Clean rooms and the enclosures round wafer tools need a steady, even fall of filtered air. Their operators need a fan filter unit: a ceiling module that draws air from above, cleans it and sends it down over its whole face. It runs day and night. Two people lift it onto the ceiling grid, plug it in and choose a speed.

The ceiling is a 1200 x 600 mm grid for standard 1175 x 575 units, which seal on a 1170 x 570 outline. Site cords end in IEC 60320 C13 connectors. Some sites add a coarse prefilter panel, 454 x 404 x 25 mm, which must slide in from one side without tools.

The outside is wiped with isopropyl alcohol. Silicone is banned. Technicians must be able to change the main filter, and take out the fan, with hand tools and without breaking permanent joints.

| Need | Target or limit |
|---|---|
| Volume | 2,000 a year |
| Plan, over everything | 1190 x 590 mm at most |
| Height, over everything | 350 mm at most |
| Mass | 32 kg at most |
| Filtration | H14 class, 99.99% at 0.3 µm |
| Mean face velocity, top speed, new filters | 0.40 m/s or more |
| The same at 1.5 times the filters' new resistance | 0.35 m/s or more |
| Speeds | three, each staying as set |
| Supply | 220 V, 50 Hz, 180 W at most |
| Noise | 55 dB(A) at most at 1 m |
| Lifting | any one lifting point bears the whole weight without yielding |
| Guarding | a 12 mm test finger reaches nothing live or moving |
| Room air | 5 to 40 °C |

---

## What the air asks of the fan

I design for 0.45 m/s, to leave a margin over 0.40. The filter's clear face is 1134 x 534 mm, so the flow is 1.134 x 0.534 x 0.45 = 0.27 m³/s, about 1,000 m³/h.

The filter holds 360 pleats, 50 mm deep and 556 mm wide: 720 x 0.05 x 0.556 = 20 m² of paper. I estimate its clean drop at 110 Pa. A prefilter and the inlet guard bring the total to between 145 and 172 Pa. The fan is laid out for 194 Pa.

## A flat fan above a flat filter

| Choice | Alternative | Why it loses |
|---|---|---|
| One backward-curved wheel, 400 mm, 1,200 rpm | Axial fan | At about 0.1 ρu², 194 Pa needs a tip speed of 40 m/s, against π x 0.4 x 20 = 25 m/s here; noise decides |
| The same | 300 mm wheel | The same tip speed needs 1,600 rpm, above the 1,500 rpm synchronous speed of a four-pole motor on 50 Hz |
| Fan comes out from below | Lid in the roof | The opening must pass a 400 mm wheel, so it would lie under the prefilter bay and need its own seal |
| Motor bolted hard to its plate | Soft mounts | At a 10 Hz resonance they sag 9.81/(2π x 10)² = 2.5 mm; with the unit carried on edge, that is the whole gap between wheel and inlet |
| 1 mm steel housing | 1.5 mm | Adds about 5.5 kg to 28 kg and breaks the mass limit |

An external-rotor motor sits inside the wheel, which keeps the stack low. The housing is 194 mm high and stands on a 69 mm filter frame.

## Getting air round the motor plate

The wheel throws air outward over a plate 460 mm long. The air falls through an opening at each end of the plate, 247 x 477 mm between the plate, the end ledge and the bearers' lips. The speed there is 0.27/(2 x 0.247 x 0.477) = 1.1 m/s. Ledges at the end walls turn the air back over the filter. The stiffening rib under the plate runs across the housing at mid-length, where the two streams meet, so it blocks neither.

The inlet ring's throat is 250 mm in bore and reaches 5.5 mm into the wheel's eye with a radial gap of 2.5 mm. The plate's M5 screws pass through 6.6 mm holes, so the wheel can be centred by 0.8 mm each way before they are tightened.

## Keeping the fan from shaking a thin box

Top speed is 20 Hz. The 1.5 mm plate is backed by a 3 mm top-hat rib and screwed to two 2 mm bearers. These are riveted to the long walls and to both end ledges. I estimate the lowest resonances at 45 to 50 Hz, or 35 Hz if the joints are soft. At 47 Hz, the 20 Hz force grows by 1/(1 − (20/47)²) = 1.2 times. Balancing the 2.4 kg rotor and wheel to G6.3 leaves 2.4 x 0.0063 x 126 = 1.9 N.

## Sealing by weight, then by screws

Each gasket loop is 8 mm wide and has an area of about 27,600 mm². The 22 kg housing presses the upper one with 216/27,600 = 8 kPa, which should squeeze the 4 mm foam to about 2.8 mm. Four retaining plates are then pushed up under a lip on the filter frame and screwed tight. Their slots give 2 mm each way, so they can be taken up when the foam sets. To change the filter, twelve M3 screws come out and the housing lifts off.

The media and face screen are potted into the frame. Closed-end rivets and silicone-free polyurethane close the housing's seams.

## Lifting on one handle

The unit weighs 28 kg, so one handle may see 280 N. Its 14 x 6 mm bar spans 120 mm: 280 x 120/4 = 8,400 N·mm over 84 mm³ gives 100 MPa, against about 205 MPa yield for 304.

The thin roof can't take that pull alone. A channel under it, 568 mm long, carries the pull to the side walls. The worst pull is right over one screw, 224 mm from one end of the channel and 344 mm from the other: 280 x 224 x 344/568 = 38,000 N·mm over 355 mm³ at the screw hole gives 107 MPa, against about 190 MPa yield for 5052-H32.

## Fingers, mains and the prefilter

The guard has 11.5 mm square holes, which stop a 12 mm finger. All mains parts but the motor sit in a closed metal box under the roof; only the motor's plugged lead leaves it. A detented selector holds three speeds.

The prefilter slides in over a low front rail onto runners 14 mm high. The side lips leave 26 mm for its 25 mm thickness.

## Pieces, materials and processes

At 2,000 a year, laser cutting and a press brake suit most pieces. They ask for one inside radius per sheet, corner reliefs and holes clear of the bends.

| Pieces | Material | Process |
|---|---|---|
| Shell, end panels, rails, runners, retaining plates, guard, control box | 304, 1 mm | laser, press brake where bent |
| Motor plate, rib, bearers, ledges, braces, box cover | aluminium 5052, 1 to 3 mm | laser, press brake |
| Wheel disc, control plate | aluminium 5052 | laser |
| Inlet ring, wheel shroud | aluminium 5052 | spun, trimmed; open toward the rim |
| Nine blades | aluminium 5052, 1.2 mm | stamped and rolled, lugs staked |
| Face screen | aluminium 5052, 2 mm, painted | punched |
| Handles | 304 bar | bent, drilled, tapped |
| Filter frame | aluminium 6063, anodised | extruded, mitred |
| Corner keys | aluminium 6063 | sawn angle, tapped |
| Potting, seam sealant | polyurethane | poured, gunned |
| Gaskets | closed-cell foam | cut strip |
| Knob | ABS | injection moulded |
| Terminal board | FR4 | etched and soldered |

The motor, capacitor, selector, rocker switch, fused C14 inlet, motor socket, filter media and fasteners are bought.

## Order of assembly

1. Press nuts, studs and standoffs into the sheets; spot weld the control box under the roof.
2. Fit handles, braces, prefilter rails, guard and inlet ring.
3. Rivet in bearers, end panels and ledges; seal the seams while the housing is empty.
4. Fit and wire the controls; close the box.
5. Stake the wheel, screw it to the rotor and balance both together.
6. Rivet rib to plate, bolt on the motor, lower the fan into the upturned housing, centre it, tighten and plug in.
7. Key the frame round screen and media, pot it, add gaskets and scan for leaks.
8. Set the housing on the filter and tighten the retaining plates.

## Check against the brief

| Target | Verdict |
|---|---|
| 2,000 a year | the processes chosen suit it; hours per unit, with potting and leak scan, are still to be worked out |
| Plan 1190 x 590 | met: 1180.3 x 580.3 over the retaining screws |
| Height 350 | met: 311 mm over the prefilter rails, without the cord's connector; that has 350 − 277 = 73 mm above the inlet for its body and the cord's bend, to be checked with the site's cords |
| Mass 32 kg | met: 28 kg |
| H14, 99.99% | media is H14; each filter to be leak tested |
| 0.40 m/s, new | to be tested; 0.45 expected |
| 0.35 m/s at 1.5 times resistance | to be tested; about 0.39 expected |
| Three speeds | met, held by a detent |
| 180 W | to be tested; the motor is rated 160 W, but the wheel sets its draw |
| 55 dB(A) | to be tested |
| One lifting point | met for an upward pull: 100 MPa in the handle, 107 MPa in its brace; a pull along the roof, with the unit hanging on end, is to be tested |
| 12 mm finger | met: 11.5 mm holes, closed box |
| 5 to 40 °C | winding temperature to be tested; a thermal protector backs it |
| Runs day and night | not shown: bearing and capacitor life at 40 °C must be worked out from their makers' data |
| Even fall over the whole face | velocity to be mapped across the face |
| Grid, cord, prefilter | met: 1170 x 570 seat, C14 inlet, 26 mm slot |
| Service with hand tools | met: twelve screws for the filter; eight more and a plug for the fan |
| Alcohol, no silicone | no silicone used; the painted screen and ABS knob need a wipe test |

Weak spots I accept:
- At 0.45 m/s the clean filter leaves 194 − 110 = 84 Pa for everything else, so long ducts don't suit this unit.
- The hard-mounted motor relies on balance and tight joints.
- The face screen may give about 6.5 mm under a 20 N push, of the 9.8 mm to the media.
- The prefilter has no ledge at its back edge, so a little air passes it there, upstream of the main filter.
- The fan comes out only with the housing off its filter and turned over.

design.py (build123d, millimetres) builds the pieces and their assembly, and ends with product, the parts list, where each made piece names the folder of its shop programs. Its other words: bodies: what moves as one, the first standing still; joins: how the copies of a body hold; joints: a tree, each at 0 in the pose drawn; after: joints that move first; holds_by: the pair that keeps a setting, or hand, or load; order: each copy with the way it comes from, and how far; show: about six seconds of the product at work; along: threaded on before the wire is fixed; in_place: wound, tied or threaded where it sits; yearly: how many are made in a year; spec: the ratings, loads, sizes and flows of such a product; harnesses: wires and cables with their ends, holds and runs, cut to length. Part 1 of 2:

FILE: design.py
from math import acos, cos, degrees, hypot, radians, sqrt

from build123d import *


# Sheet metal
T, PLATE_T, BEARER_T, RIB_T = 1, 1.5, 2, 3  # every fold has an inside radius of one thickness
RELIEF, GAP, NEST = 2.5, 0.3, 0.2  # corner notches, butt joints, and the play a side of what slides into the shell
RIVET_D, RIVET_HOLE = 3.2, 3.4
M3_HOLE, M4_HOLE, M6_HOLE, M8_HOLE = 3.4, 4.5, 6.6, 8.5
CLINCH_M3_HOLE, CLINCH_M4_HOLE, CLINCH_M5_HOLE, STUD_D = 4.2, 5.4, 6.4, 4
SPRING_T, RING_LUG_T = 0.5, 0.8  # a spring washer when tight, and an earth wire's ring

# HEPA filter: its face is the seat on a 1200 x 600 ceiling grid
FILTER_L, FILTER_W, FILTER_H = 1170, 570, 69
WALL, FRAME_FLANGE, FRAME_LIP = 1.2, 18, 5.5
KEY_LEG, KEY_H, KEY_T = 35, 66, 3
KEY_SCREW_AT, KEY_SCREW_PITCH, KEY_SCREW_L = 24, 36, 4
RECESS = WALL + KEY_T + GAP
WEB_IN = RECESS + WALL
CHANNEL_L, CHANNEL_W, CHANNEL_H = FILTER_L - 2 * WEB_IN, FILTER_W - 2 * WEB_IN, FILTER_H - 2 * WALL
POTTING_T, PACK_PLAY, SEAT_W = 6, 1.5, 4  # pack and screen dip 4.5 into the resin, and 3 if they lie against the far web
PACK_L, PACK_W = CHANNEL_L - 2 * PACK_PLAY, CHANNEL_W - 2 * PACK_PLAY
PACK_H, PACK_Z, PLEATS, PAPER = 50, 13, 360, 0.4  # 20 m2 of paper, about 110 Pa at 0.45 m/s
SCREEN_T, SLOT, SLOT_PITCH, SLOTS = 2, (9, 41), (11, 44), (102, 12)  # its bars cross the short span
GASKET_W, GASKET_T, GASKET_SQUEEZED = 8, 4, 2.8  # closed-cell foam that gives 25% at 7 kPa; the housing's weight makes 8
GASKET_ZS = (-GASKET_T, FILTER_H - (GASKET_T - GASKET_SQUEEZED) / 2)  # the upper is squeezed by 30%, but drawn free

# Housing: FFU 1175 x 575; heights count from its foot
LENGTH, WIDTH, HEIGHT, FLANGE = 1175, 575, 194, 20
FOOT_Z = GASKET_T + FILTER_H + GASKET_SQUEEZED
TOP_Z = FOOT_Z + HEIGHT
INSIDE = WIDTH / 2 - T
NESTED, UNDER_Z = INSIDE - NEST, TOP_Z - T
SEAM_X = LENGTH / 2 - 8.5
SEAM_ZS = [10 + 58 * i for i in range(4)]
SEAM_YS = [110 * (i - 2.5) for i in range(6)]
LEDGE_W, LEDGE_H, LEDGE_Z, LEDGE_RIVET_Z = 110, 34, 48, 24
LEDGE_XS, LEDGE_YS = (40, 100), (-230, 0, 230)
RETAINER_L, RETAINER_TOP, RETAINER_SCREW_Z = 300, 16, 8
TAKE_UP, HOOK_REACH = 2, 3.7  # a plate's travel each way on its slots, and its reach under the filter frame's lip
HOOK_W, HOOK_Z = T + (WIDTH - FILTER_W) / 2 + HOOK_REACH, -(GASKET_SQUEEZED + FRAME_LIP + T)
RETAINER_SCREWS = [(140 * i, RETAINER_SCREW_Z) for i in (-1, 0, 1)]
HANDLE_X, HANDLE_SPAN, HANDLE_H, HANDLE_R, BAR_W, BAR_T = 520, 120, 26, 10, 14, 6
BRACE_W, BRACE_H = 36, 22
BEAD, DAB = 2, 5  # sealant along a lap and in a corner
PORTS = [(-207, -249), (-275, -242), (18, -223)]  # plugged taps for the plenum's pressure and test aerosol

# Prefilter frame: takes a 454 x 404 x 25 panel
BAY_L, BAY_W, RAIL_H, RAIL_LIP, RAIL_FOOT = 459, 408, 41, 20, 12
BETWEEN_LIPS = BAY_L - 2 * (RAIL_LIP + GAP)
RUNNER_L, RUNNER_W, RUNNER_H = 368, 15, 14
RAIL_RIVETS, RAIL_RIVET_IN, RUNNER_RIVET_Z = (-135, 0, 135), 7, 7.5
STAGGER = 10  # the rivets in a side rail's foot stand behind the runner's, so that their tails pass each other
TAB_W, TAB_H, TAB_RIVET_Y = 16, 11, 196  # the tabs end below the runners' top, so that the panel slides over them
TAB_RIVET_Z = RELIEF + TAB_H / 2

# Air inlet
MOUTH_D, THROAT_D, RING_D, RING_H = 300, 250, 344, 32
BELL_R, RING_RIVET_R = 20, 160
MESH_PITCH, MESH_HOLE, MESH_R = 13, 11.5, 143

# Wheel: backward curved, clockwise from above, about 1000 m3/h at 194 Pa for 105 W on the shaft at 1200 rpm
WHEEL_D, DISC_T, BLADE_T, SHROUD_T = 400, 1.5, 1.2, 1.2
BLADES, BLADE_H = 9, 60
BLADE_R1, BLADE_R2, BETA1, BETA2 = 140, 198, 20, 22
EYE_GAP, EYE_H, EYE_BEND = 2.5, 33, 18
EYE_R = THROAT_D / 2 + T + EYE_GAP
LUG_RS, LUG_W, LUG_SLOT = (152, 186), 10, (11.5, 1.5)
CLIP_L, CLIP_T = 8, 0.5
CLIPS = [(0, 8), (4, BLADE_H - 8)]  # blade and height, as balancing on the motor to G6.3 finds them for each wheel
HEAD_W, HEAD_H = 2.4, 0.7  # a lug's end once it is staked
BLADE_R = round((BLADE_R2**2 - BLADE_R1**2) / 2 / (BLADE_R2 * cos(radians(BETA2)) - BLADE_R1 * cos(radians(BETA1))))
BLADE_CENTRE = sqrt(BLADE_R1**2 + BLADE_R**2 - 2 * BLADE_R1 * BLADE_R * cos(radians(BETA1)))

# Bearers, riveted to the walls and to both deflectors
BEARER_L, BEARER_W, BEARER_LEG_L = LENGTH - 2 * (LEDGE_W - FLANGE), 48, 440
BEARER_XS, BEARER_RIVET_Z = [100 * i for i in range(-2, 3)], 59
LAP_X, SCREW_Y = (BEARER_L - FLANGE) / 2, 254

# Motor plate: screwed under the bearers, it comes out between the shell's feet with motor and wheel
PLATE_L, PLATE_W, PLATE_FLANGE_L = 460, 528, 472
MOTOR_Z = FOOT_Z + LEDGE_Z
PLATE_Z = MOTOR_Z - PLATE_T
RIB_W, RIB_H, RIB_LIP, RIB_ROW = 100, 34, 20, 32
RIB_RIVETS = [(sx * RIB_ROW, sy * y) for sx in (-1, 1) for sy in (-1, 1) for y in (70, 130, 190)]
RIB_SCREWS, CORNER_SCREWS = ([(sx * x, sy * SCREW_Y) for sy in (-1, 1) for sx in (-1, 1)] for x in (RIB_ROW, BEARER_XS[-1]))
BEARER_NUTS = [(x, y) for x, y in RIB_SCREWS + CORNER_SCREWS if y < 0]
MOUNT_R, BOSS_D, BOSS_H = 45, 44, 22
ROTOR_D, ROTOR_SCREW_R, ROTOR_FLANGE_Z = 106, 63, 23
WHEEL_Z = MOTOR_Z + ROTOR_FLANGE_Z
RIB_TIE, PLATE_TIE, TIE_HOLE, TIE_PITCH, LEAD_D = (65, -90), (205, -165), 4, 10, 8  # cable ties on the motor's lead

# Control box: shuts in all that is live, under the top
BOX_AT, BOX_L, BOX_W, BOX_H, BOX_FLANGE = (350, -165), 200, 210, 60, 28
WINDOW_AT, WINDOW = (-7, -57), (154, 76)  # for the controls and earth studs; places count from the box's middle
BOARD_AT, BOARD_SIZE, BOARD_HOLES, BOARD_T, STANDOFF_L = (0, 25), (100, 80), (88, 68), 1.6, 10
CAPACITOR_D, CAPACITOR_L, CAPACITOR_Y, CAPACITOR_DROP = 30, 57, 85, 25
COVER_HOLES = (170, 120)
SOCKET_X, SOCKET_CUT, SOCKET_BEZEL, SOCKET_DEPTH = -COVER_HOLES[0] / 2, (13.2, 18.2), (16, 21, 2), 16

# Controls
DIAL_AT, DIAL_SIZE, DIAL_T = (320, -218), (90, 66), 2
SPEED_STEP, TICK_R = 45, (24, 30)
BUSH_D, SHAFT_D, SHAFT_FLAT, PEG_D, PEG_X = 10, 6, 1.5, 3, 13
KNOB_D, KNOB_H, GRIP_D, KNOB_WALL, SET_SCREW_Z = 42, 21, 18, 2, 14
KNOB_Z = TOP_Z + DIAL_T + 1
INLET_AT, INLET_CUT = (398, -218), (27.2, 31.2)  # cut-out of a fused IEC 60320 C14 inlet
SWITCH_AT, SWITCH_CUT = (388, -246), (19.2, 12.9)
EARTH_AT, MOTOR_EARTH_AT = (355, -194), (285, -194)  # the studs' heads lie under the control plate
LIVE_TAB, NEUTRAL_TAB, EARTH_TAB = (9, -8), (-9, -8), (0, 10)
SWITCH_TABS, SELECTOR_PITCH = [(3.5, 0), (-3.5, 0)], 8
INLET_DEPTH, SWITCH_DEPTH, SELECTOR_DEPTH = 16, 11, 20

BASE, HANG = (Align.CENTER, Align.CENTER, Align.MIN), (Align.CENTER, Align.CENTER, Align.MAX)
HALVES = [Rot(0, 0, 0), Rot(0, 0, 180)]
RING_RIVETS = PolarLocations(RING_RIVET_R, 6, 30).locations
ROTOR_SCREWS = PolarLocations(ROTOR_SCREW_R, 6).locations
MOUNTS = PolarLocations(MOUNT_R, 4, 45).locations
STANDOFFS = [Pos(BOARD_AT) * p for p in GridLocations(*BOARD_HOLES, 2, 2)]
COVER_SCREWS = GridLocations(*COVER_HOLES, 2, 2).locations
CORNERS = [h * Pos(WALL - FILTER_L / 2, s * (FILTER_W / 2 - WALL), GASKET_T + FILTER_H / 2) * Rot(0, 0, a)
           for h in HALVES for s, a in ((-1, 0), (1, -90))]
KEY_SCREWS = [leg * at for leg in (Pos(KEY_SCREW_AT, 0) * Rot(90, 0, 0), Pos(0, KEY_SCREW_AT) * Rot(90, -90, 0))
              for at in GridLocations(0, KEY_SCREW_PITCH, 1, 2)]
HANDLE_SCREWS = GridLocations(2 * HANDLE_X, HANDLE_SPAN, 2, 2).locations


def folded(plane, corners, t=T, radius=None):
    """Section of a sheet with square bends, through its outside corners, anticlockwise."""
    outer, radius = [Vector(c) for c in corners], radius or 2 * t
    inward = [Vector(0, 0, t).cross((b - a).normalized()) for a, b in zip(outer, outer[1:])]
    inner = [c + before + after for c, before, after in zip(outer, [Vector(), *inward], [*inward, Vector()])]
    with BuildSketch(plane) as section:
        Polygon(*outer, *inner[::-1], align=None)
        for bends, r in ((inner[1:-1], radius - t), (outer[1:-1], radius)):
            fillet([section.vertices().sort_by_distance(c)[0] for c in bends], r)
    return section.sketch


def channel(plane, half, back, edge, t=T):
    """Section of a U that is symmetric about the plane's y axis."""
    x = half if back > edge else -half
    return folded(plane, [(x, edge), (x, back), (-x, back), (-x, edge)], t)


def holes(plane, points, d=RIVET_HOLE):
    """Holes square to a plane, through every wall."""
    with BuildPart(plane) as tool:
        with Locations(*points):
            Cylinder(d / 2, LENGTH)
    return tool.part


def make_shell():
    w = WIDTH / 2
    with BuildPart() as p:
        extrude(folded(Plane.YZ, [(w - FLANGE, 0), (w, 0), (w, HEIGHT), (-w, HEIGHT), (-w, 0), (FLANGE - w, 0)]), LENGTH / 2, both=True)
        side = [(s * SEAM_X, z) for s in (-1, 1) for z in SEAM_ZS]
        side += [(s * (LENGTH / 2 - x), LEDGE_RIVET_Z) for s in (-1, 1) for x in LEDGE_XS]
        side += [(x, BEARER_RIVET_Z) for x in BEARER_XS]
        add(holes(Plane.XZ, side), mode=Mode.SUBTRACT)
        add(holes(Plane.XZ, RETAINER_SCREWS, CLINCH_M3_HOLE), mode=Mode.SUBTRACT)
        with BuildSketch(Plane.XY.offset(HEIGHT)):
            Circle(MOUTH_D / 2)
            for d, places in [
                (RIVET_HOLE, [(s * SEAM_X, y) for s in (-1, 1) for y in SEAM_YS] + rail_feet() + RING_RIVETS),
                (M4_HOLE, HANDLE_SCREWS),
                (CLINCH_M4_HOLE, PORTS),
                (STUD_D, [EARTH_AT, MOTOR_EARTH_AT]),
            ]:
                with Locations(*places):
                    Circle(d / 2)
            with Locations(DIAL_AT):
                add(selector_holes())
            for at, cut in [(INLET_AT, INLET_CUT), (SWITCH_AT, SWITCH_CUT)]:
                with Locations(at):
                    Rectangle(*cut)
        extrude(amount=-T, mode=Mode.SUBTRACT)
    return p.part


def rail_feet():
    x, y = BAY_L / 2 - RAIL_RIVET_IN, BAY_W / 2 - RAIL_RIVET_IN
    return [at for a in RAIL_RIVETS for at in ((-x, a + STAGGER), (x, a + STAGGER), (a, y), (a, RAIL_LIP - T - y))]


def selector_holes():
    with BuildSketch() as s:
        Circle(BUSH_D / 2 + 0.1)
        with Locations((PEG_X, 0)):
            Circle(PEG_D / 2 + 0.1)
    return s.sketch


def make_end_panel():
    top, half, foot = HEIGHT - T, NESTED - RELIEF, WIDTH / 2 - FLANGE - GAP
    with BuildPart() as p:
        extrude(folded(Plane.XZ, [(FLANGE, top), (0, top), (0, RELIEF)]), half, both=True)
        extrude(folded(Plane.XZ, [(0, FLANGE), (0, 0), (FLANGE, 0)]), foot, both=True)
        sides = folded(Plane.XY.offset(RELIEF), [(FLANGE, NESTED), (0, NESTED), (0, -NESTED), (FLANGE, -NESTED)])
        extrude(sides, top - 2 * RELIEF, dir=(0, 0, 1))
        with Locations((T / 2, 0, T)), GridLocations(0, half + foot + T, 1, 2):  # toes on the shell's feet
            Box(T, half - foot - T, RELIEF, align=BASE)
        add(holes(Plane.XZ, [(LENGTH / 2 - SEAM_X, z) for z in SEAM_ZS]), mode=Mode.SUBTRACT)
        add(holes(Plane.YZ, [(y, LEDGE_RIVET_Z) for y in LEDGE_YS]), mode=Mode.SUBTRACT)
        add(holes(Plane.YZ, RETAINER_SCREWS, CLINCH_M3_HOLE), mode=Mode.SUBTRACT)
        with Locations(*[(LENGTH / 2 - SEAM_X, y, top) for y in SEAM_YS]):
            Hole(RIVET_HOLE / 2, T)
    return p.part


def make_sealant_bead():
    """Runs along an end panel's lap with the shell, and fills its corner notches and butt joints"""
    with BuildPart() as p:
        for inset, x in ((2 * T, T), (T, 2 * T)):
            with BuildSketch(Plane.YZ.offset(x)), Locations((0, HEIGHT / 2)):
                RectangleRounded(WIDTH - 2 * inset, HEIGHT - 2 * inset, T)
                Rectangle(WIDTH, HEIGHT - 2 * DAB, mode=Mode.SUBTRACT)
                Rectangle(WIDTH - 2 * (FLANGE + BEAD), HEIGHT, mode=Mode.SUBTRACT)
                Rectangle(WIDTH - 2 * DAB, HEIGHT, align=(Align.CENTER, Align.MIN), mode=Mode.SUBTRACT)
            extrude(amount=FLANGE - x)
        extrude(channel(Plane.YZ.offset(FLANGE), INSIDE, HEIGHT - T, 2 * T, BEAD), BEAD, dir=(1, 0, 0))
        with Locations((FLANGE / 2 + T, 0)), GridLocations(0, WIDTH - 2 * FLANGE - GAP, 1, 2):
            Box(FLANGE - 2 * T, GAP, T, align=BASE)
        add(make_end_panel(), mode=Mode.SUBTRACT)
    return p.part


def make_deflector():
    """A ledge that turns the air from the end wall back over the filter."""
    start = FLANGE + BEAD
    with BuildPart() as p:
        extrude(folded(Plane.XZ, [(LEDGE_W, 0), (T, 0), (T, -LEDGE_H)]), NESTED - RELIEF, both=True)
        extrude(channel(Plane.YZ.offset(start), NESTED, 0, -LEDGE_H), LEDGE_W - start, dir=(1, 0, 0))
        add(holes(Plane.XY, [(LENGTH / 2 - LAP_X, s * SCREW_Y) for s in (-1, 1)]), mode=Mode.SUBTRACT)
        add(holes(Plane.XZ, [(x, LEDGE_RIVET_Z - LEDGE_Z) for x in LEDGE_XS]), mode=Mode.SUBTRACT)
        add(holes(Plane.YZ, [(y, LEDGE_RIVET_Z - LEDGE_Z) for y in LEDGE_YS]), mode=Mode.SUBTRACT)
    return p.part


def make_retaining_plate():
    """Pushed up under the filter frame's lip and screwed tight, it keeps the squeeze that the housing's weight gives the gasket."""
    with BuildPart() as p:
        extrude(folded(Plane.YZ, [(RETAINER_TOP, T), (HOOK_Z, T), (HOOK_Z, T - HOOK_W)]), RETAINER_L / 2, both=True)
        with BuildSketch(), Locations(*RETAINER_SCREWS):
            SlotCenterToCenter(2 * TAKE_UP, M3_HOLE, rotation=90)
        extrude(amount=T, mode=Mode.SUBTRACT)
    return p.part


def make_handle_brace():
    """Carries a handle's pull across the thin top to the side walls"""
    with BuildPart() as p:
        extrude(channel(Plane.XZ, BRACE_W / 2, 0, -BRACE_H, PLATE_T), INSIDE - RELIEF, both=True)
        with GridLocations(0, HANDLE_SPAN, 1, 2):
            Hole(M4_HOLE / 2)
    return p.part


def make_handle():
    y, z = HANDLE_SPAN / 2, HANDLE_H - BAR_T / 2
    with BuildPart() as p:
        with BuildLine(Plane.YZ):
            FilletPolyline((-y, 0), (-y, z), (y, z), (y, 0), radius=HANDLE_R)
        with BuildSketch(), Locations((0, -y)):
            RectangleRounded(BAR_W, BAR_T, 1)
        sweep()
        with Locations((0, -y), (0, y)):
            Hole(2, 9)  # M4
            Hole(1.65, 12)
    return p.part


def rail_section():
    return folded(Plane.XZ, [(RAIL_LIP, RAIL_H), (0, RAIL_H), (0, 0), (RAIL_FOOT, 0)])


def side_rail(back):
    with BuildPart() as p:
        extrude(rail_section(), BAY_W / 2, both=True)
        web = [(y, RUNNER_RIVET_Z) for y in RAIL_RIVETS] + [(back * TAB_RIVET_Y, TAB_RIVET_Z)]
        add(holes(Plane.YZ, web), mode=Mode.SUBTRACT)
        with Locations(*[(RAIL_RIVET_IN, y + back * STAGGER) for y in RAIL_RIVETS]):
            Hole(RIVET_HOLE / 2, T)
    return p.part


def make_left_rail():
    return side_rail(1)


def make_right_rail():
    return side_rail(-1)


def make_back_rail():
    half = BAY_L / 2 - T
    with BuildPart() as p:
        extrude(rail_section(), BETWEEN_LIPS / 2, both=True)
        tabs = folded(Plane.XY.offset(RELIEF), [(TAB_W, half), (0, half), (0, -half), (TAB_W, -half)])
        extrude(tabs, TAB_H, dir=(0, 0, 1))
        with Locations((T / 2, 0, RELIEF)):  # the web runs on to the side rails, with a relief over each tab
            Box(T, 2 * (half - RELIEF), RAIL_H - 2 * RELIEF, align=BASE)
        with Locations((T / 2, 0, RAIL_H - RELIEF)):
            Box(T, 2 * (half - GAP), RAIL_H - RELIEF - RUNNER_H - T, align=HANG)
        add(holes(Plane.XZ, [(BAY_W / 2 - TAB_RIVET_Y, TAB_RIVET_Z)]), mode=Mode.SUBTRACT)
        with Locations(*[(RAIL_RIVET_IN, y) for y in RAIL_RIVETS]):
            Hole(RIVET_HOLE / 2, T)
    return p.part


def make_front_rail():
    """As low as the runners, so that the prefilter slides in over it."""
    heel = RAIL_LIP - T
    with BuildPart() as p:
        extrude(folded(Plane.XZ, [(heel - 2 * T, RUNNER_H), (0, RUNNER_H), (0, T + GAP)]), BAY_L / 2 - T - GAP, both=True)
        extrude(folded(Plane.XZ, [(RAIL_LIP, RELIEF), (RAIL_LIP, RUNNER_H), (RELIEF, RUNNER_H)]), BETWEEN_LIPS / 2, both=True)
        extrude(folded(Plane.XZ, [(heel, RUNNER_H / 2), (heel, 0), (heel + RAIL_FOOT, 0)]), BETWEEN_LIPS / 2, both=True)
        with Locations(*[(heel + RAIL_RIVET_IN, y) for y in RAIL_RIVETS]):
            Hole(RIVET_HOLE / 2, T)
    return p.part


def make_runner():
    with BuildPart() as p:
        extrude(folded(Plane.XZ, [(RUNNER_W, RUNNER_H), (0, RUNNER_H), (0, 2 * T)]), RUNNER_L / 2, both=True)
        add(holes(Plane.YZ, [(y, RUNNER_RIVET_Z) for y in RAIL_RIVETS]), mode=Mode.SUBTRACT)
    return p.part


def make_inlet_guard():
    cells = 2 * MESH_R // MESH_PITCH
    mesh = [at for at in GridLocations(MESH_PITCH, MESH_PITCH, cells, cells) if hypot(at.position.X, at.position.Y) < MESH_R]
    with BuildPart() as p:
        with BuildSketch():
            Circle(RING_D / 2)
            with Locations(mesh):
                Rectangle(MESH_HOLE, MESH_HOLE, mode=Mode.SUBTRACT)
            with Locations(RING_RIVETS):
                Circle(M4_HOLE / 2, mode=Mode.SUBTRACT)
        extrude(amount=T)
    return p.part


def bell(bore_r, bend_r, height, rim_r, t):
    """A spun collar that flares into a flat rim."""
    with BuildPart() as p:
        revolve(folded(Plane.XZ, [(rim_r, height), (bore_r, height), (bore_r, 0)], t, bend_r), Axis.Z)
    return p.part


def make_inlet_ring():
    with BuildPart() as p:
        add(bell(THROAT_D / 2, BELL_R, RING_H, RING_D / 2, T))
        add(holes(Plane.XY, RING_RIVETS), mode=Mode.SUBTRACT)
    return p.part


def blade_angle(r):
    """Angle about a blade's centre of curvature at which it crosses the wheel's radius r."""
    return degrees(acos((BLADE_CENTRE**2 + BLADE_R**2 - r**2) / (2 * BLADE_CENTRE * BLADE_R)))


def blade_places():
    return [turn * Pos(-BLADE_CENTRE, 0) for turn in PolarLocations(0, BLADES)]


def lug_places():
    return [at * Rot(0, 0, blade_angle(r)) * Pos(BLADE_R, 0) * Rot(0, 0, 90) for at in blade_places() for r in LUG_RS]


def clip_places():
    grip = Rot(0, 0, blade_angle(BLADE_R1) + degrees((CLIP_L / 2 - CLIP_T) / BLADE_R))
    return [blade_places()[i] * grip * Pos(BLADE_R, 0, z) * Rot(0, 0, -90) for i, z in CLIPS]


def make_fan_blade(staked=True):
    lug = degrees(LUG_W / BLADE_R)
    low, high = -DISC_T, BLADE_H + SHROUD_T
    head_w, head_h = (HEAD_W, HEAD_H) if staked else (BLADE_T, HEAD_H * HEAD_W / BLADE_T)
    with BuildPart() as p:
        with BuildSketch(Plane.XZ.rotated((0, 0, blade_angle(BLADE_R1)))), Locations((BLADE_R, BLADE_H / 2)):
            Rectangle(BLADE_T, BLADE_H)
        revolve(axis=Axis.Z, revolution_arc=blade_angle(BLADE_R2) - blade_angle(BLADE_R1))
        for r in LUG_RS:
            with BuildSketch(Plane.XZ.rotated((0, 0, blade_angle(r) - lug / 2))):
                with Locations((BLADE_R, (low + high) / 2)):
                    Rectangle(BLADE_T, high - low)
                with Locations((BLADE_R, low - head_h / 2), (BLADE_R, high + head_h / 2)):
                    Rectangle(head_w, head_h)
            revolve(axis=Axis.Z, revolution_arc=lug)
    return p.part


def make_wheel_disc():
    lugs = lug_places()
    with BuildPart() as p:
        with BuildSketch():
            Circle(WHEEL_D / 2)
            Circle(ROTOR_D / 2 + 0.1, mode=Mode.SUBTRACT)
            with Locations(ROTOR_SCREWS):
                Circle(2.75, mode=Mode.SUBTRACT)
            with Locations(lugs):
                SlotOverall(*LUG_SLOT, mode=Mode.SUBTRACT)
        extrude(amount=DISC_T)
    return p.part


def make_wheel_shroud():
    lugs = lug_places()
    with BuildPart() as p:
        with Locations(Pos(0, 0, EYE_H) * Rot(180, 0, 0)):
            add(bell(EYE_R, EYE_BEND, EYE_H, WHEEL_D / 2, SHROUD_T))
        with BuildSketch(), Locations(lugs):
            SlotOverall(*LUG_SLOT)
        extrude(amount=SHROUD_T, mode=Mode.SUBTRACT)
    return p.part


def make_bearer():
    """Seats the motor plate, and runs on to the deflectors so that the fan can't sway with the thin wall"""
    inner = BEARER_W - INSIDE
    with BuildPart() as p:
        extrude(folded(Plane.YZ, [(3 * BEARER_T - INSIDE, 0), (inner, 0), (inner, FLANGE)], BEARER_T), BEARER_L / 2, both=True)
        extrude(folded(Plane.YZ, [(-INSIDE, FLANGE), (-INSIDE, 0), (-SCREW_Y, 0)], BEARER_T), BEARER_LEG_L / 2, both=True)
        with Locations(Plane.XZ.offset(INSIDE)), Locations(*[(x, BEARER_RIVET_Z - LEDGE_Z) for x in BEARER_XS]):
            Hole(RIVET_HOLE / 2, BEARER_T)
        add(holes(Plane.XY, [(s * LAP_X, -SCREW_Y) for s in (-1, 1)]), mode=Mode.SUBTRACT)
        add(holes(Plane.XY, BEARER_NUTS, CLINCH_M5_HOLE), mode=Mode.SUBTRACT)
    return p.part


def motor_holes():
    """Shared by plate and rib. The M5 screws at the ends have the play to centre the wheel on the inlet ring."""
    with BuildPart() as tool:
        for d, places in [(BOSS_D + 2, [(0, 0)]), (M6_HOLE, MOUNTS + RIB_SCREWS), (RIVET_HOLE, RIB_RIVETS)]:
            add(holes(Plane.XY, places, d))
    return tool.part


def make_motor_plate():
    with BuildPart() as p:
        extrude(channel(Plane.XZ, PLATE_L / 2, 0, FLANGE, PLATE_T), PLATE_FLANGE_L / 2, both=True)
        Box(PLATE_L - 6 * PLATE_T, PLATE_W, PLATE_T, align=BASE)
        add(motor_holes(), mode=Mode.SUBTRACT)
        add(holes(Plane.XY, CORNER_SCREWS, M6_HOLE), mode=Mode.SUBTRACT)
        with Locations(PLATE_TIE), GridLocations(0, TIE_PITCH, 1, 2):
            Hole(TIE_HOLE / 2)
    return p.part


def make_plate_rib():
    web, lip, foot = RIB_W / 2, RIB_W / 2 + RIB_LIP, -RIB_H
    with BuildPart() as p:
        extrude(folded(Plane.XZ, [(web - RIB_T, foot / 2), (web - RIB_T, foot), (lip, foot)], RIB_T), PLATE_W / 2, both=True)
        mirror(about=Plane.YZ)
        extrude(channel(Plane.XZ, web, 0, foot / 2, RIB_T), PLATE_W / 2, both=True)
        add(motor_holes(), mode=Mode.SUBTRACT)
        with Locations(RIB_TIE), GridLocations(0, TIE_PITCH, 1, 2):
            Hole(TIE_HOLE / 2)
    return p.part


def make_control_box():
    """Welded under the top, round the backs of the controls; it carries board, capacitor and the motor's socket"""
    x, edge = BOX_L / 2, BOX_L / 2 - BOX_FLANGE
    with BuildPart() as p:
        extrude(folded(Plane.XZ, [(edge, -BOX_H), (x, -BOX_H), (x, 0), (-x, 0), (-x, -BOX_H), (-edge, -BOX_H)]), BOX_W / 2, both=True)
        with Locations(WINDOW_AT):
            Box(*WINDOW, T, align=HANG, mode=Mode.SUBTRACT)
        with Locations(STANDOFFS):
            Hole(CLINCH_M3_HOLE / 2, T)
        with Locations((0, 0, -BOX_H)):
            with Locations(COVER_SCREWS):
                Hole(CLINCH_M4_HOLE / 2, T)
            with Locations((SOCKET_X, 0)):
                Box(*SOCKET_CUT, T, align=BASE, mode=Mode.SUBTRACT)
        with Locations(Plane.YZ.offset(x)), Locations((CAPACITOR_Y, -CAPACITOR_DROP)):
            Hole(M8_HOLE / 2, T)
    return p.part


def make_box_cover():
    with BuildPart() as p:
        extrude(channel(Plane.YZ, BOX_W / 2 + GAP + T, 0, BOX_H + T - GAP), BOX_L / 2, both=True)
        add(holes(Plane.XY, COVER_SCREWS, M4_HOLE), mode=Mode.SUBTRACT)
        with BuildSketch(), Locations((SOCKET_X, 0)):
            RectangleRounded(SOCKET_BEZEL[0] + 2, SOCKET_BEZEL[1] + 2, 2)
        extrude(amount=T, mode=Mode.SUBTRACT)
    return p.part


def make_circuit_board():
    with BuildPart() as p:
        Box(*BOARD_SIZE, BOARD_T, align=BASE)
        with GridLocations(*BOARD_HOLES, 2, 2):
            Hole(1.6)
    return p.part


def make_control_plate(ticks=True):
    with BuildPart() as p:
        with BuildSketch():
            RectangleRounded(*DIAL_SIZE, 3)
            add(selector_holes(), mode=Mode.SUBTRACT)
        extrude(amount=DIAL_T)
        if ticks:
            with Locations((0, 0, DIAL_T)), PolarLocations(sum(TICK_R) / 2, 3, 90 - SPEED_STEP, 3 * SPEED_STEP):
                Box(TICK_R[1] - TICK_R[0], 0.2, 0.3, align=HANG, mode=Mode.SUBTRACT)
    return p.part


def shaft_section(plane, ease=0):
    with BuildSketch(plane) as s:
        Circle(SHAFT_D / 2 + ease)
        with Locations((0, SHAFT_FLAT + ease + SHAFT_D / 2)):
            Rectangle(SHAFT_D, SHAFT_D, mode=Mode.SUBTRACT)
    return s.sketch


def make_knob(tapped=True):
    skirt, grip, ceiling = KNOB_D / 2, GRIP_D / 2, KNOB_H - KNOB_WALL
    with BuildPart() as p:
        with BuildSketch(Plane.XZ) as section:
            Polygon((skirt - KNOB_WALL, 0), (skirt, 0), (skirt - 0.1, 2), (12, 7), (grip + 0.5, 7), (grip, KNOB_H), (0, KNOB_H),
                    (0, ceiling), (grip - KNOB_WALL, ceiling), (grip - KNOB_WALL + 0.5, 5), (11.5, 5), align=None)
            fillet([v for v in section.vertices() if v.X > 0 and v.Y > KNOB_WALL], 0.8)
        revolve(axis=Axis.Z)
        with Locations((0, 0, 6)):
            Cone(5.4, 5.7, ceiling - 6, align=BASE)  # boss
            with PolarLocations(grip, 6):
                Cone(1.5, 1, 14, align=BASE)  # grip ribs
        with BuildSketch(Plane.XY.offset(5.5)), Locations((0, 11)):
            Rectangle(2, 5)  # pointer
        extrude(amount=5, taper=2)
        extrude(shaft_section(Plane.XY.offset(6), ease=0.15), ceiling - 6, taper=0.6, mode=Mode.SUBTRACT)
        if tapped:
            with Locations((0, 0, SET_SCREW_Z)):
                Cylinder(1.5, skirt, rotation=(-90, 0, 0), align=BASE, mode=Mode.SUBTRACT)  # M3, onto the flat
    return p.part


def frame_profile():
    """Inward and upward from the outer foot: a channel with a seat for the pack, and a T-slot outside for keys and hooks."""
    low = [(WEB_IN, WALL), (FRAME_FLANGE, WALL), (FRAME_FLANGE, 0), (0, 0), (0, FRAME_LIP), (WALL, FRAME_LIP), (WALL, WALL), (RECESS, WALL)]
    seat = [(WEB_IN, PACK_Z), (WEB_IN + SEAT_W, PACK_Z), (WEB_IN + SEAT_W, PACK_Z - WALL), (WEB_IN, PACK_Z - WALL)]
    return [(u, FILTER_H - z) for u, z in low] + low[::-1] + seat[::-1]


def frame_bar(length):
    with BuildPart() as p:
        with BuildSketch(Plane.YZ):
            Polygon(*frame_profile(), align=None)
        extrude(amount=length / 2, both=True)
        for s in (-1, 1):
            split(bisect_by=Plane((s * length / 2, 0, 0), z_dir=(-s, -1, 0)))
    return p.part


def make_frame_side():
    return frame_bar(FILTER_L)


def make_frame_end():
    return frame_bar(FILTER_W)


def make_corner_key():
    """Its set screws bear on the frame's web, and so clamp it against the lips."""
    with BuildPart() as p:
        with BuildSketch():
            Polygon((0, 0), (KEY_LEG, 0), (KEY_LEG, KEY_T), (KEY_T, KEY_T), (KEY_T, KEY_LEG), (0, KEY_LEG), align=None)
        extrude(amount=KEY_H / 2, both=True)
        with Locations(KEY_SCREWS):
            Hole(1.5, KEY_T)  # M3
    return p.part


def make_face_screen():
    with BuildPart() as p:
        slots = [at * Wire.make_rect(*SLOT) for at in GridLocations(*SLOT_PITCH, *SLOTS)]
        extrude(Face(Wire.make_rect(PACK_L, PACK_W), slots), SCREEN_T, dir=(0, 0, 1))
    return p.part


def strip(length, width, height):
    with BuildPart() as p:
        Box(length, width, height, align=(Align.CENTER, Align.MIN, Align.MIN))
    return p.part


def potting(length, middle):
    """Resin in the channel of one bar, round the edges of pack and screen; middle is the filter's centre, seen from that bar."""
    with BuildPart() as p:
        with Locations((0, WEB_IN, WALL)):
            add(strip(length, POTTING_T, CHANNEL_H))
        with BuildSketch(Plane.XY.offset(PACK_Z)), Locations(middle):
            Rectangle(FILTER_L, FILTER_W)
            Rectangle(CHANNEL_L - 2 * SEAT_W, CHANNEL_W - 2 * SEAT_W, mode=Mode.SUBTRACT)
        extrude(amount=-WALL, mode=Mode.SUBTRACT)
        with Locations(middle * Pos(0, 0, WALL)):
            Box(PACK_L, PACK_W, SCREEN_T, align=BASE, mode=Mode.SUBTRACT)
        with Locations(middle * Pos(0, -PACK_W / 2, PACK_Z)):
            add(make_media_pack(), mode=Mode.SUBTRACT)
    return p.part


def make_side_potting():
    return potting(CHANNEL_L - 2 * POTTING_T, Pos(0, FILTER_W / 2))


def make_end_potting():
    return potting(CHANNEL_W, Pos(0, FILTER_L / 2) * Rot(0, 0, 90))


def make_side_gasket():
    return strip(FILTER_L, GASKET_W, GASKET_T)


def make_end_gasket():
    return strip(FILTER_W - 2 * GASKET_W, GASKET_W, GASKET_T)


# Bought parts
def turned(*steps, bore=0):
    """Cylinders on one axis, each as diameter, from, to."""
    with BuildPart() as p:
        for d, z0, z1 in steps:
            with Locations((0, 0, z0)):
                Cylinder(d / 2, z1 - z0, align=BASE)
        if bore:
            Hole(bore / 2)
    return p.part


def make_media_pack():
    step = (PACK_L - 2 * PAPER) / (2 * PLEATS)
    folds = [(PAPER - PACK_L / 2 + i * step, i % 2) for i in range(2 * PLEATS + 1)]
    under = [at for x, up in folds for at in ([(x, PACK_H - PAPER)] if up else [(x - PAPER, 0), (x + PAPER, 0)])]
    over = [at for x, up in folds for at in ([(x - PAPER, PACK_H), (x + PAPER, PACK_H)] if up else [(x, PAPER)])]
    leaf = [(PACK_L / 2, PACK_H), (PACK_L / 2 - PAPER, PACK_H)]
    with BuildPart() as p:
        outline = Wire.make_polygon(under + leaf + over[::-1] + [(-x, z) for x, z in leaf[::-1]])
        extrude(Plane.XZ * Face(outline), PACK_W, dir=(0, 1, 0))
    return p.part


def make_motor_stator():
    with BuildPart() as p:
        add(turned((BOSS_D, -BOSS_H, 0), (110, 0, 13), (30, 13, 70)))
        with Locations(MOUNTS):
            Hole(3, 12)
    return p.part


def make_motor_rotor():
    with BuildPart() as p:
        add(turned((140, 15, ROTOR_FLANGE_Z), (ROTOR_D, ROTOR_FLANGE_Z, 85)))
        fillet(p.edges().sort_by(Axis.Z)[-1], 12)
        Hole(15.03, 70)
        with Locations(ROTOR_SCREWS):
            Hole(2.5)
    return p.part


def make_selector():
    with BuildPart() as p:
        Box(32, 32, SELECTOR_DEPTH, align=HANG)
        Cylinder(BUSH_D / 2, 9, align=BASE)
        with Locations((PEG_X, 0)):
            Cylinder(PEG_D / 2, 2.5, align=BASE)
        with Locations((0, 0, -SELECTOR_DEPTH)), GridLocations(0, SELECTOR_PITCH, 1, 4):
            Box(4.8, 0.8, 8, align=HANG)
        Hole(SHAFT_D / 2 + 0.03, 10)
    return p.part


def make_selector_shaft():
    with BuildPart() as p:
        Cylinder(SHAFT_D / 2, 20)
        extrude(shaft_section(Plane.XY), 23)
    return p.part


def snap_in(cut, depth, bezel):
    """A panel part's body and bezel, with a barb at each end."""
    length, width = cut[0] - 0.2, cut[1] - 0.2
    with BuildPart() as p:
        Box(length, width, depth, align=HANG)
        with BuildSketch():
            RectangleRounded(*bezel[:2], 2)
        extrude(amount=bezel[2])
        with BuildSketch(Plane.XZ):
            Polygon((-length / 2, -7), (length / 2, -7), (length / 2 + 0.6, -T), (-length / 2 - 0.6, -T), align=None)
        extrude(amount=3, both=True)
    return p.part


def make_mains_inlet():
    with BuildPart() as p:
        add(snap_in(INLET_CUT, INLET_DEPTH, (31, 35, 7)))
        with BuildSketch(Plane.XY.offset(7)) as mouth:  # IEC 60320 C14
            with Locations((0, 5)):
                Rectangle(24.5, 16.5)
            chamfer(mouth.vertices().group_by(Axis.Y)[-1], 4.5)
        extrude(amount=-17, mode=Mode.SUBTRACT)
        with Locations((-7, 3, -10), (7, 3, -10), (0, 7, -10)):
            Box(2, 4, 15, align=BASE)
        with Locations((0, -10, 7)):
            Box(24, 9, 1, align=BASE)  # fuse drawer
        with Locations((0, 0, -INLET_DEPTH)), Locations(LIVE_TAB, NEUTRAL_TAB, EARTH_TAB):
            Box(4.8, 0.8, 8, align=HANG)
    return p.part


def make_power_switch():
    with BuildPart() as p:
        add(snap_in(SWITCH_CUT, SWITCH_DEPTH, (21, 15, 2)))
        Box(17, 10.2, 8, mode=Mode.SUBTRACT)
        Cylinder(1.03, 12, rotation=(90, 0, 0), mode=Mode.SUBTRACT)
        with Locations((0, 0, -SWITCH_DEPTH)), Locations(*SWITCH_TABS):
            Box(0.8, 4.8, 7, align=HANG)
    return p.part


def make_rocker():
    with BuildPart() as p:
        with BuildSketch(Plane.XZ):
            Polygon((-7, -1), (7, -1), (7, 5), (0, 3), (-7, 2.5), align=None)
        extrude(amount=5, both=True)
        Cylinder(1, 12, rotation=(90, 0, 0))
    return p.part


def make_motor_socket():
    with BuildPart() as p:
        add(snap_in(SOCKET_CUT, SOCKET_DEPTH, SOCKET_BEZEL))
        with Locations((0, 0, SOCKET_BEZEL[2])):
            Box(10, 14.2, 9.5, align=HANG, mode=Mode.SUBTRACT)  # takes a Mini-Fit 2x3 plug
    return p.part


def make_balance_clip():
    with BuildPart() as p:
        Box(CLIP_L, BLADE_T + 2 * CLIP_T, CLIP_L)
        with Locations((-CLIP_T, 0)):
            Box(CLIP_L, BLADE_T, CLIP_L, mode=Mode.SUBTRACT)
    return p.part


def make_rivet(grip):
    with BuildPart() as p:  # a closed-end blind rivet as set
        with BuildSketch(Plane.XZ):
            with BuildLine():
                Polyline((2.8, 0), (RIVET_D / 2, 0), (RIVET_D / 2, -grip), (2.8, -grip))
                RadiusArc((2.8, -grip), (0, -grip - 1.9), 3.1)
                Line((0, -grip - 1.9), (0, 1.9))
                RadiusArc((0, 1.9), (2.8, 0), 3.1)
            make_face()
        revolve(axis=Axis.Z)
    return p.part


def make_screw(d, length, head_d, head_h, key, crown):
    with BuildPart() as p:
        add(turned((d, -length, 0), (head_d, 0, head_h)))
        fillet(p.edges().sort_by(Axis.Z)[-1], crown)
        with BuildSketch(Plane.XY.offset(head_h)):
            RegularPolygon(key / 2, 6, major_radius=False)
        extrude(amount=-head_h / 2, mode=Mode.SUBTRACT)
    return p.part


def make_nut(d, flats, height):
    with BuildPart() as p:
        with BuildSketch():
            RegularPolygon(flats / 2, 6, major_radius=False)
            Circle(d / 2, mode=Mode.SUBTRACT)
        extrude(amount=height)
    return p.part


UP, DOWN, LEFT, RIGHT, FRONT, BACK = (0, 0, 1), (0, 0, -1), (-1, 0, 0), (1, 0, 0), (0, -1, 0), (0, 1, 0)
FLIP, TO_FRONT, TO_LEFT = Rot(180, 0, 0), Rot(90, 0, 0), Rot(0, 0, -90) * Rot(90, 0, 0)


def on_sides(points, proud=0):
    """Places that face out of the front wall, then out of the back wall."""
    return [h * Pos(x, -WIDTH / 2 - proud, FOOT_Z + z) * TO_FRONT for h in HALVES for x, z in points]


def on_ends(points, proud=0):
    """Places that face out of the left end, then out of the right end."""
    return [h * Pos(-LENGTH / 2 - proud, y, FOOT_Z + z) * TO_LEFT for h in HALVES for y, z in points]

if __name__ == "__main__":
    rivet, seam_rivet, long_rivet, rib_rivet = (make_rivet(grip) for grip in (2 * T, 2 * T + NEST, T + BEARER_T, PLATE_T + RIB_T))
    m3_short, m3 = (make_screw(3, length, 5.7, 1.65, 2, 1.3) for length in (5, 6))
    m4_short, m4 = (make_screw(4, length, 7.6, 2.2, 2.5, 1.8) for length in (6, 8))
    m5, m6 = make_screw(5, 10, 8.5, 5, 4, 0.5), make_screw(6, 16, 10, 6, 5, 0.6)
    clinch_m3 = turned((CLINCH_M3_HOLE, -0.9, 0), (6.3, 0, 1.5), bore=3)
    clinch_m4 = turned((CLINCH_M4_HOLE, -0.9, 0), (7.9, 0, 2), bore=4)
    clinch_m5 = turned((CLINCH_M5_HOLE, -0.9, 0), (8.7, 0, 2), bore=5)
    stud, nut = turned((STUD_D, 0, 10)), make_nut(4, 7, 3.2)
    spring = {m: turned((d, 0, SPRING_T), bore=bore) for m, bore, d in ((3, 3.2, 7), (4, 4.3, 9), (5, 5.3, 10), (6, 6.4, 12), (8, 8.4, 16))}
    handle_brace, bearer, sealant_bead = make_handle_brace(), make_bearer(), make_sealant_bead()
    capacitor = turned((CAPACITOR_D, 0, CAPACITOR_L), (8, -10, 0))
    standoff, key_screw, clip = turned((CLINCH_M3_HOLE, 0, STANDOFF_L), bore=3), turned((3, -KEY_SCREW_L, 0)), make_balance_clip()
    frame_side, frame_end, corner_key = make_frame_side(), make_frame_end(), make_corner_key()
    side_potting, end_potting, side_gasket, end_gasket = make_side_potting(), make_end_potting(), make_side_gasket(), make_end_gasket()
    end_panel, deflector, retaining_plate = make_end_panel(), make_deflector(), make_retaining_plate()
    handle, runner, blade = make_handle(), make_runner(), make_fan_blade()
    sides = [h * Pos(0, -FILTER_W / 2, GASKET_T) for h in HALVES]
    ends = [h * Pos(-FILTER_L / 2, 0, GASKET_T) * Rot(0, 0, -90) for h in HALVES]
    earths = [Pos(*at, UNDER_Z) * FLIP for at in (EARTH_AT, MOTOR_EARTH_AT)]
    plate_screws = [Pos(*at, z) * FLIP for z, places in ((PLATE_Z - RIB_T, RIB_SCREWS), (PLATE_Z, CORNER_SCREWS)) for at in places]
    box = Pos(*BOX_AT, UNDER_Z)
    can = box * Pos(BOX_L / 2, CAPACITOR_Y, -CAPACITOR_DROP) * Rot(0, 90, 0)
    assembly = Compound(children=[
        Pos(0, 0, FOOT_Z) * make_shell(),  # Shell-1
        *[h * Pos(-LENGTH / 2, 0, FOOT_Z) * end_panel for h in HALVES],  # End panel
        *[h * Pos(-LENGTH / 2, 0, FOOT_Z) * sealant_bead for h in HALVES],  # Sealant bead
        *[h * Pos(-LENGTH / 2, 0, FOOT_Z + LEDGE_Z) * deflector for h in HALVES],  # Deflector
        *[at * seam_rivet for at in on_sides([(s * SEAM_X, z) for s in (-1, 1) for z in SEAM_ZS])],  # Seam rivet
        *[h * Pos(SEAM_X, y, TOP_Z) * rivet for h in HALVES for y in SEAM_YS],  # Top rivet
        *[at * seam_rivet for at in on_sides([(s * (LENGTH / 2 - x), LEDGE_RIVET_Z) for s in (-1, 1) for x in LEDGE_XS])],  # Side rivet
        *[at * rivet for at in on_ends([(y, LEDGE_RIVET_Z) for y in LEDGE_YS])],  # End rivet
        *[at * retaining_plate for on in (on_sides, on_ends) for at in on([(0, 0)])],  # Retaining plate
        *[at * FLIP * clinch_m3 for on in (on_sides, on_ends) for at in on(RETAINER_SCREWS, -T)],  # Retainer nut
        *[at * m3_short for on in (on_sides, on_ends) for at in on(RETAINER_SCREWS, T)],  # Retainer screw
        *[h * Pos(-HANDLE_X, 0, TOP_Z) * handle for h in HALVES],  # Handle
        *[h * Pos(-HANDLE_X, 0, UNDER_Z) * handle_brace for h in HALVES],  # Handle brace
        *[Pos(0, 0, UNDER_Z - PLATE_T) * at * FLIP * spring[4] for at in HANDLE_SCREWS],  # Handle washer
        *[Pos(0, 0, UNDER_Z - PLATE_T - SPRING_T) * at * FLIP * m4 for at in HANDLE_SCREWS],  # Handle screw
        *[Pos(*at, UNDER_Z) * FLIP * clinch_m4 for at in PORTS],  # Port nut
        *[Pos(*at, TOP_Z) * m4_short for at in PORTS],  # Port screw
        Pos(-BAY_L / 2, 0, TOP_Z) * make_left_rail(),  # Left rail-1
        Pos(BAY_L / 2, 0, TOP_Z) * Rot(0, 0, 180) * make_right_rail(),  # Right rail-1
        Pos(0, BAY_W / 2, TOP_Z) * Rot(0, 0, -90) * make_back_rail(),  # Back rail-1
        Pos(0, -BAY_W / 2, TOP_Z) * Rot(0, 0, 90) * make_front_rail(),  # Front rail-1
        *[h * Pos(T - BAY_L / 2, 0, TOP_Z) * runner for h in HALVES],  # Runner
        *[Pos(*at, UNDER_Z) * FLIP * rivet for at in rail_feet()],  # Rail rivet
        *[h * Pos(-BAY_L / 2, y, TOP_Z + RUNNER_RIVET_Z) * TO_LEFT * rivet for h in HALVES for y in RAIL_RIVETS],  # Runner rivet
        *[Pos(s * BAY_L / 2, TAB_RIVET_Y, TOP_Z + TAB_RIVET_Z) * Rot(0, s * 90, 0) * rivet for s in (-1, 1)],  # Tab rivet
        Pos(0, 0, UNDER_Z - T) * make_inlet_guard(),  # Inlet guard-1
        Pos(0, 0, UNDER_Z - T - RING_H) * make_inlet_ring(),  # Inlet ring-1
        *[Pos(0, 0, TOP_Z) * at * long_rivet for at in RING_RIVETS],  # Guard rivet
        *[h * Pos(0, 0, MOTOR_Z) * bearer for h in HALVES],  # Bearer
        *[h * Pos(*at, MOTOR_Z + BEARER_T) * clinch_m5 for h in HALVES for at in BEARER_NUTS],  # Bearer nut
        *[at * long_rivet for at in on_sides([(x, BEARER_RIVET_Z) for x in BEARER_XS])],  # Bearer rivet
        *[h * Pos(s * LAP_X, -SCREW_Y, MOTOR_Z - T) * FLIP * long_rivet for h in HALVES for s in (-1, 1)],  # Lap rivet
        Pos(0, 0, PLATE_Z) * make_motor_plate(),  # Motor plate-1
        Pos(0, 0, PLATE_Z) * make_plate_rib(),  # Plate rib-1
        *[Pos(*at, MOTOR_Z) * rib_rivet for at in RIB_RIVETS],  # Rib rivet
        *[at * spring[5] for at in plate_screws],  # Plate washer
        *[at * Pos(0, 0, SPRING_T) * m5 for at in plate_screws],  # Plate screw
        *[Pos(0, 0, PLATE_Z - RIB_T) * at * FLIP * spring[6] for at in MOUNTS],  # Mount lock washer
        *[Pos(0, 0, PLATE_Z - RIB_T - SPRING_T) * at * FLIP * m6 for at in MOUNTS],  # Mount screw
        Pos(0, 0, MOTOR_Z) * make_motor_stator(),  # Motor stator-1
        Pos(0, 0, MOTOR_Z) * make_motor_rotor(),  # Motor rotor-1
        Pos(0, 0, WHEEL_Z) * make_wheel_disc(),  # Wheel disc-1
        *[Pos(0, 0, WHEEL_Z + DISC_T) * at * blade for at in blade_places()],  # Fan blade
        Pos(0, 0, WHEEL_Z + DISC_T + BLADE_H) * make_wheel_shroud(),  # Wheel shroud-1
        *[Pos(0, 0, WHEEL_Z + DISC_T) * at * spring[5] for at in ROTOR_SCREWS],  # Wheel washer
        *[Pos(0, 0, WHEEL_Z + DISC_T + SPRING_T) * at * m5 for at in ROTOR_SCREWS],  # Wheel screw
        *[Pos(0, 0, WHEEL_Z + DISC_T) * at * clip for at in clip_places()],  # Balance clip
        box * make_control_box(),  # Control box-1
        *[box * at * FLIP * standoff for at in STANDOFFS],  # Standoff
        box * Pos(*BOARD_AT, -STANDOFF_L) * FLIP * make_circuit_board(),  # Circuit board-1
        *[box * at * FLIP * Pos(0, 0, STANDOFF_L + BOARD_T) * spring[3] for at in STANDOFFS],  # Board washer
        *[box * at * FLIP * Pos(0, 0, STANDOFF_L + BOARD_T + SPRING_T) * m3 for at in STANDOFFS],  # Board screw
        can * Pos(0, 0, -T) * FLIP * capacitor,  # Run capacitor-1
        can * spring[8],  # Capacitor washer-1
        can * Pos(0, 0, SPRING_T) * make_nut(8, 13, 4),  # Capacitor nut-1
        box * Pos(SOCKET_X, 0, -BOX_H) * FLIP * make_motor_socket(),  # Motor socket-1
        box * Pos(0, 0, -BOX_H - T) * make_box_cover(),  # Box cover-1
        *[box * at * Pos(0, 0, T - BOX_H) * clinch_m4 for at in COVER_SCREWS],  # Cover nut
        *[box * at * FLIP * Pos(0, 0, BOX_H + T) * spring[4] for at in COVER_SCREWS],  # Cover washer
        *[box * at * FLIP * Pos(0, 0, BOX_H + T + SPRING_T) * m4_short for at in COVER_SCREWS],  # Cover screw
        *[at * Pos(0, 0, -T) * stud for at in earths],  # Earth stud
        *[at * Pos(0, 0, RING_LUG_T) * spring[4] for at in earths],  # Earth washer
        *[at * Pos(0, 0, RING_LUG_T + SPRING_T) * nut for at in earths],  # Earth nut
        Pos(*DIAL_AT, TOP_Z) * make_control_plate(),  # Control plate-1
        Pos(*DIAL_AT, UNDER_Z) * make_selector(),  # Selector-1
        Pos(*DIAL_AT, UNDER_Z) * make_selector_shaft(),  # Selector shaft-1
        Pos(*DIAL_AT, TOP_Z + DIAL_T) * make_nut(BUSH_D, 16, 5),  # Bush nut-1
        Pos(*DIAL_AT, KNOB_Z) * make_knob(),  # Knob-1
        Pos(*DIAL_AT, KNOB_Z) * Pos(0, SHAFT_FLAT + 8, SET_SCREW_Z) * Rot(-90, 0, 0) * turned((3, -8, 0)),  # Set screw-1
        Pos(*INLET_AT, TOP_Z) * make_mains_inlet(),  # Mains inlet-1
        Pos(*SWITCH_AT, TOP_Z) * make_power_switch(),  # Power switch-1
        Pos(*SWITCH_AT, TOP_Z) * make_rocker(),  # Rocker-1
        *[at * frame_side for at in sides],  # Frame side
        *[at * frame_end for at in ends],  # Frame end
        *[at * corner_key for at in CORNERS],  # Corner key
        *[key * at * Pos(0, 0, KEY_SCREW_L - KEY_T - GAP) * key_screw for key in CORNERS for at in KEY_SCREWS],  # Key screw
        *[at * side_potting for at in sides],  # Side potting
        *[at * end_potting for at in ends],  # End potting
        Pos(0, 0, GASKET_T + WALL) * make_face_screen(),  # Face screen-1
        Pos(0, -PACK_W / 2, GASKET_T + PACK_Z) * make_media_pack(),  # Media pack-1
        *[at * Pos(0, 0, z) * side_gasket for z in GASKET_ZS for at in sides],  # Side gasket
        *[at * Pos(0, 0, z) * end_gasket for z in GASKET_ZS for at in ends],  # End gasket
    ])


def copies(name, last, first=1):
    return [f"{name}-{i}" for i in range(first, last + 1)]


def put(what, way, travel=30):
    return {"put": [what] if isinstance(what, str) else what, "from": way, "travel": travel}


def each_way(name, count, *ways):
    """One step for each side, with count copies in it."""
    return [put(copies(name, count * (i + 1), count * i + 1), way) for i, way in enumerate(ways)]


def made(names, material, finish, **more):
    return {n: {"folder": n.lower().replace(" ", "_"), "material": material, "finish": finish, **more} for n in names}


def bought(names, what, finish="stainless steel", material="stainless steel 304", **more):
    return {n: {"bought": what, "finish": finish, "material": material, **more} for n in names}


def thread(d, pitch, at, z0, z1, male=False):
    x, y, _ = at.position
    return {"male": male, "d": d, "pitch": pitch, "from": [x, y, z0], "to": [x, y, z1]}


def spade(on, at, tab, depth, **more):
    return {"on": on, "by": "spade 4.8", "at": [at[0] + tab[0], at[1] + tab[1], TOP_Z - depth - 2], "out": DOWN, **more}


def terminals(ref, out):
    return {"board": "Circuit board-1", "ref": ref, "out": out}


def in_box(x, y, z):
    return [BOX_AT[0] + x, BOX_AT[1] + y, UNDER_Z + z]


def wire(net, start, end, colour):
    return [net, start, end, f"0.75 mm2 {colour}", 0 if net == "PE" else 0.8]


MOTOR = "external-rotor fan motor 220 V 50 Hz 160 W 1200 rpm, three speeds, with thermal protector"
MOTOR_WIRES = [("LOW", "red"), ("MID", "white"), ("HIGH", "black"), ("N", "blue"), ("AUX", "orange"), ("PE", "green-yellow")]
SELECTOR = "rotary switch 250 V 6 A, three positions with detent"
SWITCH = "snap-in rocker switch 250 V 6 A"
SPRING_STEEL, CLINCH_STEEL = "stainless spring steel 301", "stainless steel 17-4PH"  # clinch parts are harder than the sheet
product = {
    "name": "Stainless steel fan filter unit",
    "yearly": 2000,
    "pieces": {
        **made(["Shell", "End panel", "Retaining plate", "Left rail", "Right rail", "Back rail", "Front rail", "Runner",
                "Inlet guard", "Control box", "Handle"], "stainless steel 304", "stainless steel"),
        **made(["Deflector", "Bearer", "Motor plate", "Plate rib", "Box cover", "Inlet ring", "Wheel disc", "Wheel shroud",
                "Handle brace", "Control plate"], "aluminium 5052-H32", "aluminium"),
        **made(["Fan blade"], "aluminium 5052-H32", "aluminium", set=True),
        **made(["Corner key"], "aluminium 6063-T6", "aluminium"),
        **made(["Face screen"], "aluminium 5052-H32", "white paint"),
        **made(["Frame side", "Frame end"], "aluminium 6063-T6", "anodised aluminium"),
        **made(["Side potting", "End potting"], "cast polyurethane", "white plastic"),
        **made(["Side gasket", "End gasket"], "foam", "black rubber"),
        **made(["Sealant bead"], "cast polyurethane", "grey rubber"),
        **made(["Knob"], "ABS", "black plastic"),
        **made(["Circuit board"], "FR4", "green plastic"),
        **bought(["Media pack"], "mini-pleat HEPA filter media H14, 50 deep", "white paper", "glass fibre paper", grams=2200),
        **bought(["Motor stator"], MOTOR, "aluminium", "aluminium", grams=2200, threads=[thread(6, 1, at, 0, 12) for at in MOUNTS]),
        **bought(["Motor rotor"], MOTOR, "black paint", "steel", grams=1300,
                 threads=[thread(5, 0.8, at, ROTOR_FLANGE_Z, 15) for at in ROTOR_SCREWS]),
        **bought(["Run capacitor"], "motor run capacitor 5 uF 450 V with M8 stud and leads", "white plastic", "PP", grams=55,
                 threads=[thread(8, 1.25, Pos(), 0, -10, True)]),
        **bought(["Selector"], SELECTOR, "black plastic", "PA6", grams=30, threads=[thread(BUSH_D, 0.75, Pos(), 0, 9, True)]),
        **bought(["Selector shaft"], SELECTOR, "steel", "steel", grams=6),
        **bought(["Power switch", "Rocker"], SWITCH, "red plastic", "PA6", grams=3),
        **bought(["Mains inlet"], "snap-in IEC C14 inlet 250 V with fuse T2A", "black plastic", "PA6", grams=15),
